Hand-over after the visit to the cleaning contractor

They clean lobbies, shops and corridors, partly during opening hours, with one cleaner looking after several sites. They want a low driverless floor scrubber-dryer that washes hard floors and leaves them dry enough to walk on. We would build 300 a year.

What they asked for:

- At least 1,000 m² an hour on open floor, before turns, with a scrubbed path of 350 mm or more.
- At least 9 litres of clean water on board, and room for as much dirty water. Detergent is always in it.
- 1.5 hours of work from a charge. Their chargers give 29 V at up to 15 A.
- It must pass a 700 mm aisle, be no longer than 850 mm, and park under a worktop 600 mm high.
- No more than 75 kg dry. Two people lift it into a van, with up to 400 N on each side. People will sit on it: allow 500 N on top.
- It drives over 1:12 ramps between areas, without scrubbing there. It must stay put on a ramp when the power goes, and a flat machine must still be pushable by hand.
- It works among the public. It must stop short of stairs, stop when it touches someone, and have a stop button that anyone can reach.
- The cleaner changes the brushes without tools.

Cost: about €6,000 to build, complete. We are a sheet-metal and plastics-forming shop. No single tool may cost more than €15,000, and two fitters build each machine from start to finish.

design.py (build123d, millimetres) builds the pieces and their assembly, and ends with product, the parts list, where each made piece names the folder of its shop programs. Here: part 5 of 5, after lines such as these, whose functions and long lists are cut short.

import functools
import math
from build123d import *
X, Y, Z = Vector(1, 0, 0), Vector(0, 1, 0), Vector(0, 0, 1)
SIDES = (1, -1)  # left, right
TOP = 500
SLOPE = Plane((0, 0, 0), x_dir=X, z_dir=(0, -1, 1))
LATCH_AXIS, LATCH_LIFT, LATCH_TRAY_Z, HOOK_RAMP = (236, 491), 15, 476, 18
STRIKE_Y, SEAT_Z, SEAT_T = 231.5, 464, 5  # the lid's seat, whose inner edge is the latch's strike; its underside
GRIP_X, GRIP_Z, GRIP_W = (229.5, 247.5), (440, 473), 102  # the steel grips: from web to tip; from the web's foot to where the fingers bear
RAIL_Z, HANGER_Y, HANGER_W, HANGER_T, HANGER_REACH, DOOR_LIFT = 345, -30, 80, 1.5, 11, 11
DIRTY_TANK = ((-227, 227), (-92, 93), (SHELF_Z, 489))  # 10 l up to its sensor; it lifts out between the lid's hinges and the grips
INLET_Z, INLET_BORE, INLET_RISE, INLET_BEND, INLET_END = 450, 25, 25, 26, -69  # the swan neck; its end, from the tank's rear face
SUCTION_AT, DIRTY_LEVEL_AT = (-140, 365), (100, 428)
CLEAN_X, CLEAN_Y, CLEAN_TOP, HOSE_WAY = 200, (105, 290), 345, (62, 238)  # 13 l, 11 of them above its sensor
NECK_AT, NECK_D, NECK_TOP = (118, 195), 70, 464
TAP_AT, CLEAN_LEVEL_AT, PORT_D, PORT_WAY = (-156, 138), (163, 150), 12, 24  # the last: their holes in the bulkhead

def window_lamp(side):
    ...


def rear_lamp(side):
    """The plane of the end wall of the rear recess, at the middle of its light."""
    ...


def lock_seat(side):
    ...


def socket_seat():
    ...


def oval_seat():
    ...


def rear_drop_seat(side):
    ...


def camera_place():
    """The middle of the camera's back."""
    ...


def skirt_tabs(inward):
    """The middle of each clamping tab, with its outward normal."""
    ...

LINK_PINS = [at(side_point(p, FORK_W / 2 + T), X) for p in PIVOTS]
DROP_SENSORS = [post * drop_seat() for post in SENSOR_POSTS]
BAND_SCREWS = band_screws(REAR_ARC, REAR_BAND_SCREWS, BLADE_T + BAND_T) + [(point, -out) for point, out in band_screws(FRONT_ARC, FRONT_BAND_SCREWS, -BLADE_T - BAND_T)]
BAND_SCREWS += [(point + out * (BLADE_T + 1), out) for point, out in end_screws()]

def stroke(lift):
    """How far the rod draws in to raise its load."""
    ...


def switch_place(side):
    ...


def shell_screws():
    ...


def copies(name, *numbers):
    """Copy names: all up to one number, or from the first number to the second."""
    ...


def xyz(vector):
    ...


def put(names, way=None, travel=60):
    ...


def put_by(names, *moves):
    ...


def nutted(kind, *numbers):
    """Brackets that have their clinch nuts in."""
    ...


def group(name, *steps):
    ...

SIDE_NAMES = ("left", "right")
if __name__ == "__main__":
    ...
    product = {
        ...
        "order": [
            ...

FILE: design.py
            # A straight driver reaches the screws between the bulkheads through the holes in the opposite one.
            put_by("Contactor-1", Y * 30, X * 140),
            put_by("Water valve-1", Y * 30, X * -140),
            put_by(["Battery socket-1", "Battery plug-1"], Y * 30, X * 70),
            put(copies("Unit screw", 17, 22), Y, 240),
            group("clean tank", put("Clean tank-1"), put(copies("Port seal", 2), -Y)),
            put("@clean tank", Z, 400),
            group("tank strap", put("Tank strap-1"), put("Strap pad-1", -Z)),
            put("@tank strap", Z, 400),
            put([*copies("Strap screw", 3, 4), "Filler cap-1"], Z, 400),
            put(copies("Seat post", 2), Z, 400),
            put(copies("Seat screw", 5, 6), -Z, 120),
            put_by("Tank tap-1", Y * -60, X * -4, Z * 400),
            put_by("Level sensor-1", Y * -50, Z * 400),
            put("Water filter-1", Z, 400),
            put("Fuse block-1", X, 140),
            put("Pump-1", -X, 140),
            put(copies("Unit screw", 23, 28), -Y, 240),
            put("Rear socket-1", Y, 240),
            put(copies("Unit screw", 43, 44), Y, 240),
            put_by("Tank shelf-1", Z * 17, X * -540),
            *[put_by([f"Shelf washer-{k}", f"Shelf washer-{k + 2}"], Z * 30, X * s * 100) for k, s in enumerate(SIDES, 1)],
            put(copies("Shelf screw", 4), Z, 220),
            put("Motor seal-1", -Y, 280),
            put(["Servo drive-1", "Computer-1", "Fan-1", "Suction motor-1", "Loom socket-1", *copies("Standoff", 4), *copies("Hole plug", 2), "Cover gasket-1"], -Y, 280),
            put(["Cleaning board-1", *copies("Fan screw", 4), "Side comb-1", "Lower comb-1"], -Y, 280),
            put(copies("Board screw", 4), -Y, 280),
            # The board's plugs are seated and their leads pressed into the combs before the cover goes on.
            put("Board cover-1", -Y, 280),
            put(copies("Unit screw", 16), -Y, 280),
            group("deck",
                  put("Deck plate-1"),
                  put(["Deck tower-1", *copies("Nozzle", 2)], Z),
                  *[put([f"Brush motor-{k}", f"Brush motor shaft-{k}"], Z) for k in (1, 2)],
                  put(copies("Brush motor screw", 8), -Z),
                  *[put_by(f"Key-{k}", X * 5, Z * -50) for k in (1, 2)],
                  *[step for k in (1, 2) for step in (group(f"hub {k}", put(f"Brush hub-{k}"), put(copies("Drive pin", 2 * k - 1, 2 * k) + copies("Brush magnet", 2 * k - 1, 2 * k), Z, 30)), put(f"@hub {k}", -Z))],
                  put(copies("Brush retainer", 2), -Z),
                  put(copies("Brush screw", 2), -Z),
                  *[put(f"Skirt bush-{k}", normal) for k, (_, normal) in enumerate(skirt_tabs(0), 1)],
                  put("Skirt-1", Z, 220),
                  put("Skirt strip-1", Z, 220),
                  *[put(f"Skirt screw-{k}", normal) for k, (_, normal) in enumerate(skirt_tabs(0), 1)],
                  *[put_by(f"Skirt {part}-{k}", normal * -10, Z * -80) for part in ("washer", "nut") for k, (_, normal) in enumerate(skirt_tabs(0), 1)]),
            put("@deck", -Z, 240),
            put(copies("Spacer", 2), -Y, 200),
            put(copies("Link pin", 5, 6), X, 340),
            group("swing arm",
                  put("Squeegee arm-1"),
                  put(["Swing boss-1", *copies("Spring post", 3, 4)], Z),
                  put("Swing bush-1", -Z),
                  put("Swing bush-2", Z)),
            group("squeegee lift",
                  put("Squeegee head-1"),
                  put(copies("Spring post", 2), -Z),
                  put("@swing arm", Y),
                  put("Swing pin-1", Z),
                  put("Swing pin clip-1", -X),
                  *[put(f"Centring spring-{k}", X * s) for k, s in enumerate(SIDES, 1)]),
            put_by(copies("Spacer", 3, 4), Y * 30, Z * -100),
            put("@squeegee lift", Y, 280),
            put_by(copies("Link pin", 7, 8), X * 80, Z * -120),
            *[put(f"Pin clip-{k}", -LINK_PINS[k - 1].x_axis.direction, 16) for k in (5, 6, 7, 8)],
            *[put([f"Brush-{k}", f"Brush plate-{k}"], -Z) for k in (1, 2)],
            put(["Lidar-1", *copies("Bump switch", 4)], Z, 400),
            put(copies("Unit screw", 29, 38), Z, 400),
            *[step for k, place in enumerate(DROP_SENSORS, 1) for step in (put(f"Drop sensor-{k}", place.z_axis.direction), put(copies("Unit screw", 37 + 2 * k, 38 + 2 * k), place.z_axis.direction))],
            *[step for k, s in enumerate(SIDES, 1) for step in (group(f"guard {k}", put(f"Wheel guard-{k}"), put(nutted("Square", 2 * k - 1, 2 * k), X * -s)), put(f"@guard {k}", -Z, 120))],
            *[put_by(copies("Floor screw", 2 * k - 1, 2 * k), Z * 20, X * s * 100) for k, s in enumerate(SIDES, 1)],
            put("Lid seat-1", Z),
            put(copies("Seat screw", 4), Z),
            *[step for k in range(1, 5) for step in (group(f"buffer {k}", put([f"Buffer stud-{k}", f"Lid buffer-{k}"]), put(f"Buffer nut-{k}", -Z)), put(f"@buffer {k}", Z))],
            group("recovery tank", put("Recovery tank-1"), put("Drain tail-1", -X), put(["Inlet seal-1", "Port seal-3"], Y), put("Suction seal-1", -Y), put("Level sensor-2", Y),
                  put_by("Inlet tail-1", Y * -67, Z * 80), put_by("Strainer-1", Z * 2, Y * -8, Z * 110)),
            put("@recovery tank", Z, 250),
            put_by(["Float cage-1", "Float ball-1"], Y * 44, X * 10, Z * 92, Y * 28, Z * 90),
            group("lid",
                  put("Latch tray-1"),
                  put("Latch-1", Y),
                  *[put(f"Latch pin-{k}", X * s) for k, s in enumerate(SIDES, 1)],
                  put("Lid-1", Z),
                  put("Lid frame-1", -Z),
                  put("Lid gasket-1", -Z),
                  *[put([f"Hinge leaf-{k}", f"Hinge flap-{k}"], -Z) for k in (1, 2)]),
            # The lid is hooked under its seat, and its front is swung down.
            {**put_by("@lid", Y * -7, Z * 60), "turn": {"at": [0, LATCH_AXIS[0] + 2, SEAT_Z - 1], "axis": xyz(-X), "angle": 5}},
            group("ledge", put("Visor ledge-1"), put("Ledge seal-1", Z)),
            put("@ledge", -Y, 280),
            put(copies("Hinge screw", 4), -Y, 280),
            group("lower rear",
                  put("Lower rear body-1"),
                  *[put(f"Lamp-{k}", -rear_lamp(s)[1], 200) for k, s in enumerate(SIDES, 3)],
                  *[put(f"Rear light-{k}", rear_lamp(s)[1]) for k, s in enumerate(SIDES, 1)],
                  put("Charging socket-1", socket_seat()[1]),
                  put("Socket nut-1", -socket_seat()[1]),
                  put("Rear sonar-1", oval_seat()[1]),
                  *[put(f"Rear drop sensor-{k}", rear_drop_seat(s)[1]) for k, s in enumerate(SIDES, 1)],
                  put(nutted("Cover", 4), -Y)),
            put("@lower rear", Y, 300),
            group("upper rear", put("Upper rear body-1"), put(nutted("Cover", 5, 8), -Y)),
            put("@upper rear", Y, 300),
            put(copies("Cover screw", 8), -Y, 240),
            group("camera", put("Camera housing-1"), put("Camera-1", -Y), put(copies("Camera screw", 2), -camera_place().z_axis.direction)),
            group("visor",
                  put("Visor-1"),
                  put("Slot trim-1", Z),
                  put("@camera", -Z, 200),
                  put(["Screen-1", "Switch well-1", "Stop well-1"], -switch_place(1).z_axis.direction, 220),
                  put("Console hub-1", -Z, 220),
                  put(["Stop button body-1", "Stop button head-1"], switch_place(1).z_axis.direction),
                  put("Key switch-1", switch_place(-1).z_axis.direction),
                  put(copies("Switch nut", 2), -switch_place(1).z_axis.direction, 220)),
            group("front",
                  put("Front shell-1"),
                  *[put(f"Lamp-{k}", -window_lamp(s)[1], 300) for k, s in enumerate(SIDES, 1)],
                  *[put(f"{side.title()} window-1", window_lamp(s)[1]) for s, side in zip(SIDES, SIDE_NAMES)],
                  put("Surround-1", -SLOPE.z_dir, 300),
                  put("@visor", -SLOPE.z_dir, 300),
                  put(copies("Shell bracket", 4), Y)),
            put("@front", -Y, 300),
            *[put(f"Shell screw-{k}", place.z_axis.direction) for k, place in enumerate(shell_screws(), 1)],
            group("bumper", put("Bumper-1"), put(["Left bumper rail-1", "Right bumper rail-1"], Y, 180)),
            put("@bumper", -Y, 280),
            group("drain", put("Drain hose-1"), put("Hose clamp-1", X)),
            put("@drain", -X, 120),
            *[step for k, (s, side) in enumerate(zip(SIDES, SIDE_NAMES), 1) for step in (
                group(f"{side} door", put(f"{side.title()} door-1"), put(copies("Door hanger", 2 * k - 1, 2 * k), X * -s, 90), put([f"Lock barrel-{k}", f"Lock plug-{k}"], lock_seat(s)[1]),
                      *[put(f"{name}-{k}", -lock_seat(s)[1]) for name in ("Lock nut", "Lock cam", "Cam screw")]),
                put_by(f"@{side} door", Z * DOOR_LIFT, X * s * 100))],
            group("squeegee tool",
                  put("Carrier-1"),
                  put(["Suction stub-1", *copies("Guide roller", 2)], Z),
                  put(copies("Roller screw", 2), Z),
                  put("Rear blade-1", Y), put("Rear band-1", Y), put("Front blade-1", -Y), put("Front band-1", -Y),
                  *[put(f"{name}-{k}", X * s) for name in ("Blade end", "End washer") for k, s in enumerate(SIDES, 1)],
                  *[put(f"Band screw-{k}", out, 120) for k, (_, out) in enumerate(BAND_SCREWS, 1)],
                  put(copies("Tail arm", 2), Z),
                  put(copies("Tail arm screw", 4), Z),
                  *[step for k in (1, 2) for step in (group(f"tail castor {k}", put([f"Tail fork-{k}", f"Tail wheel-{k}"]), put(f"Tail nut-{k}", Z, 70)), put(f"@tail castor {k}", -Z, 130))],
                  put(copies("Tail nut", 3, 4), Z, 70)),
            put("@squeegee tool", Y, 250),
            *[put_by(f"Hand knob-{k}", Z * 22, Y * 120) for k in (1, 2)],
        ],
        "show": [
            {"move": {"left lock": 90, "right lock": 90, "deck lift": round(stroke("deck"), 1), "squeegee lift": round(stroke("squeegee"), 1)}, "seconds": 0.8},
            {"move": {"roll": 150}, "seconds": 0.8},
            {"move": {"deck lift": 0, "squeegee lift": 0}, "seconds": 0.8},
            {"move": {"roll": 450, "left brush": 720, "right brush": -720, "squeegee swing": 10}, "seconds": 1.4, "steady": True},
            {"move": {"roll": 750, "left brush": 1440, "right brush": -1440, "squeegee swing": -10}, "seconds": 1.4, "steady": True},
            {"move": {"squeegee swing": 0, "latch": LATCH_LIFT}, "seconds": 0.4},
            {"move": {"lid": 80}, "seconds": 1},
        ],
        "spec": {
            "grams": 61000, "size": [737, 634, 505], "volts": 25.6, "watts": 600,
            "loads": [*[{"on": f"Grip-{k}", "newtons": 400, "way": xyz(Z), "at": [s * (GRIP_X[1] - 4), 0, GRIP_Z[1]]} for k, s in enumerate(SIDES, 1)], {"on": "Lid-1", "newtons": 500, "way": xyz(-Z), "at": [0, 150, TOP]}],
            "flows": [
                {"of": "water", "bar": 0, "in": [*NECK_AT, NECK_TOP - 20], "out": [TAP_AT[0], CLEAN_Y[0] - 40, TAP_AT[1]], "bore": 3},
                {"of": "air", "bar": 0.1, "in": [0, DIRTY_TANK[1][1] + 30, INLET_Z], "out": [SUCTION_AT[0], DIRTY_TANK[1][0] - 23, SUCTION_AT[1]], "bore": 15},
            ],
        },
    }
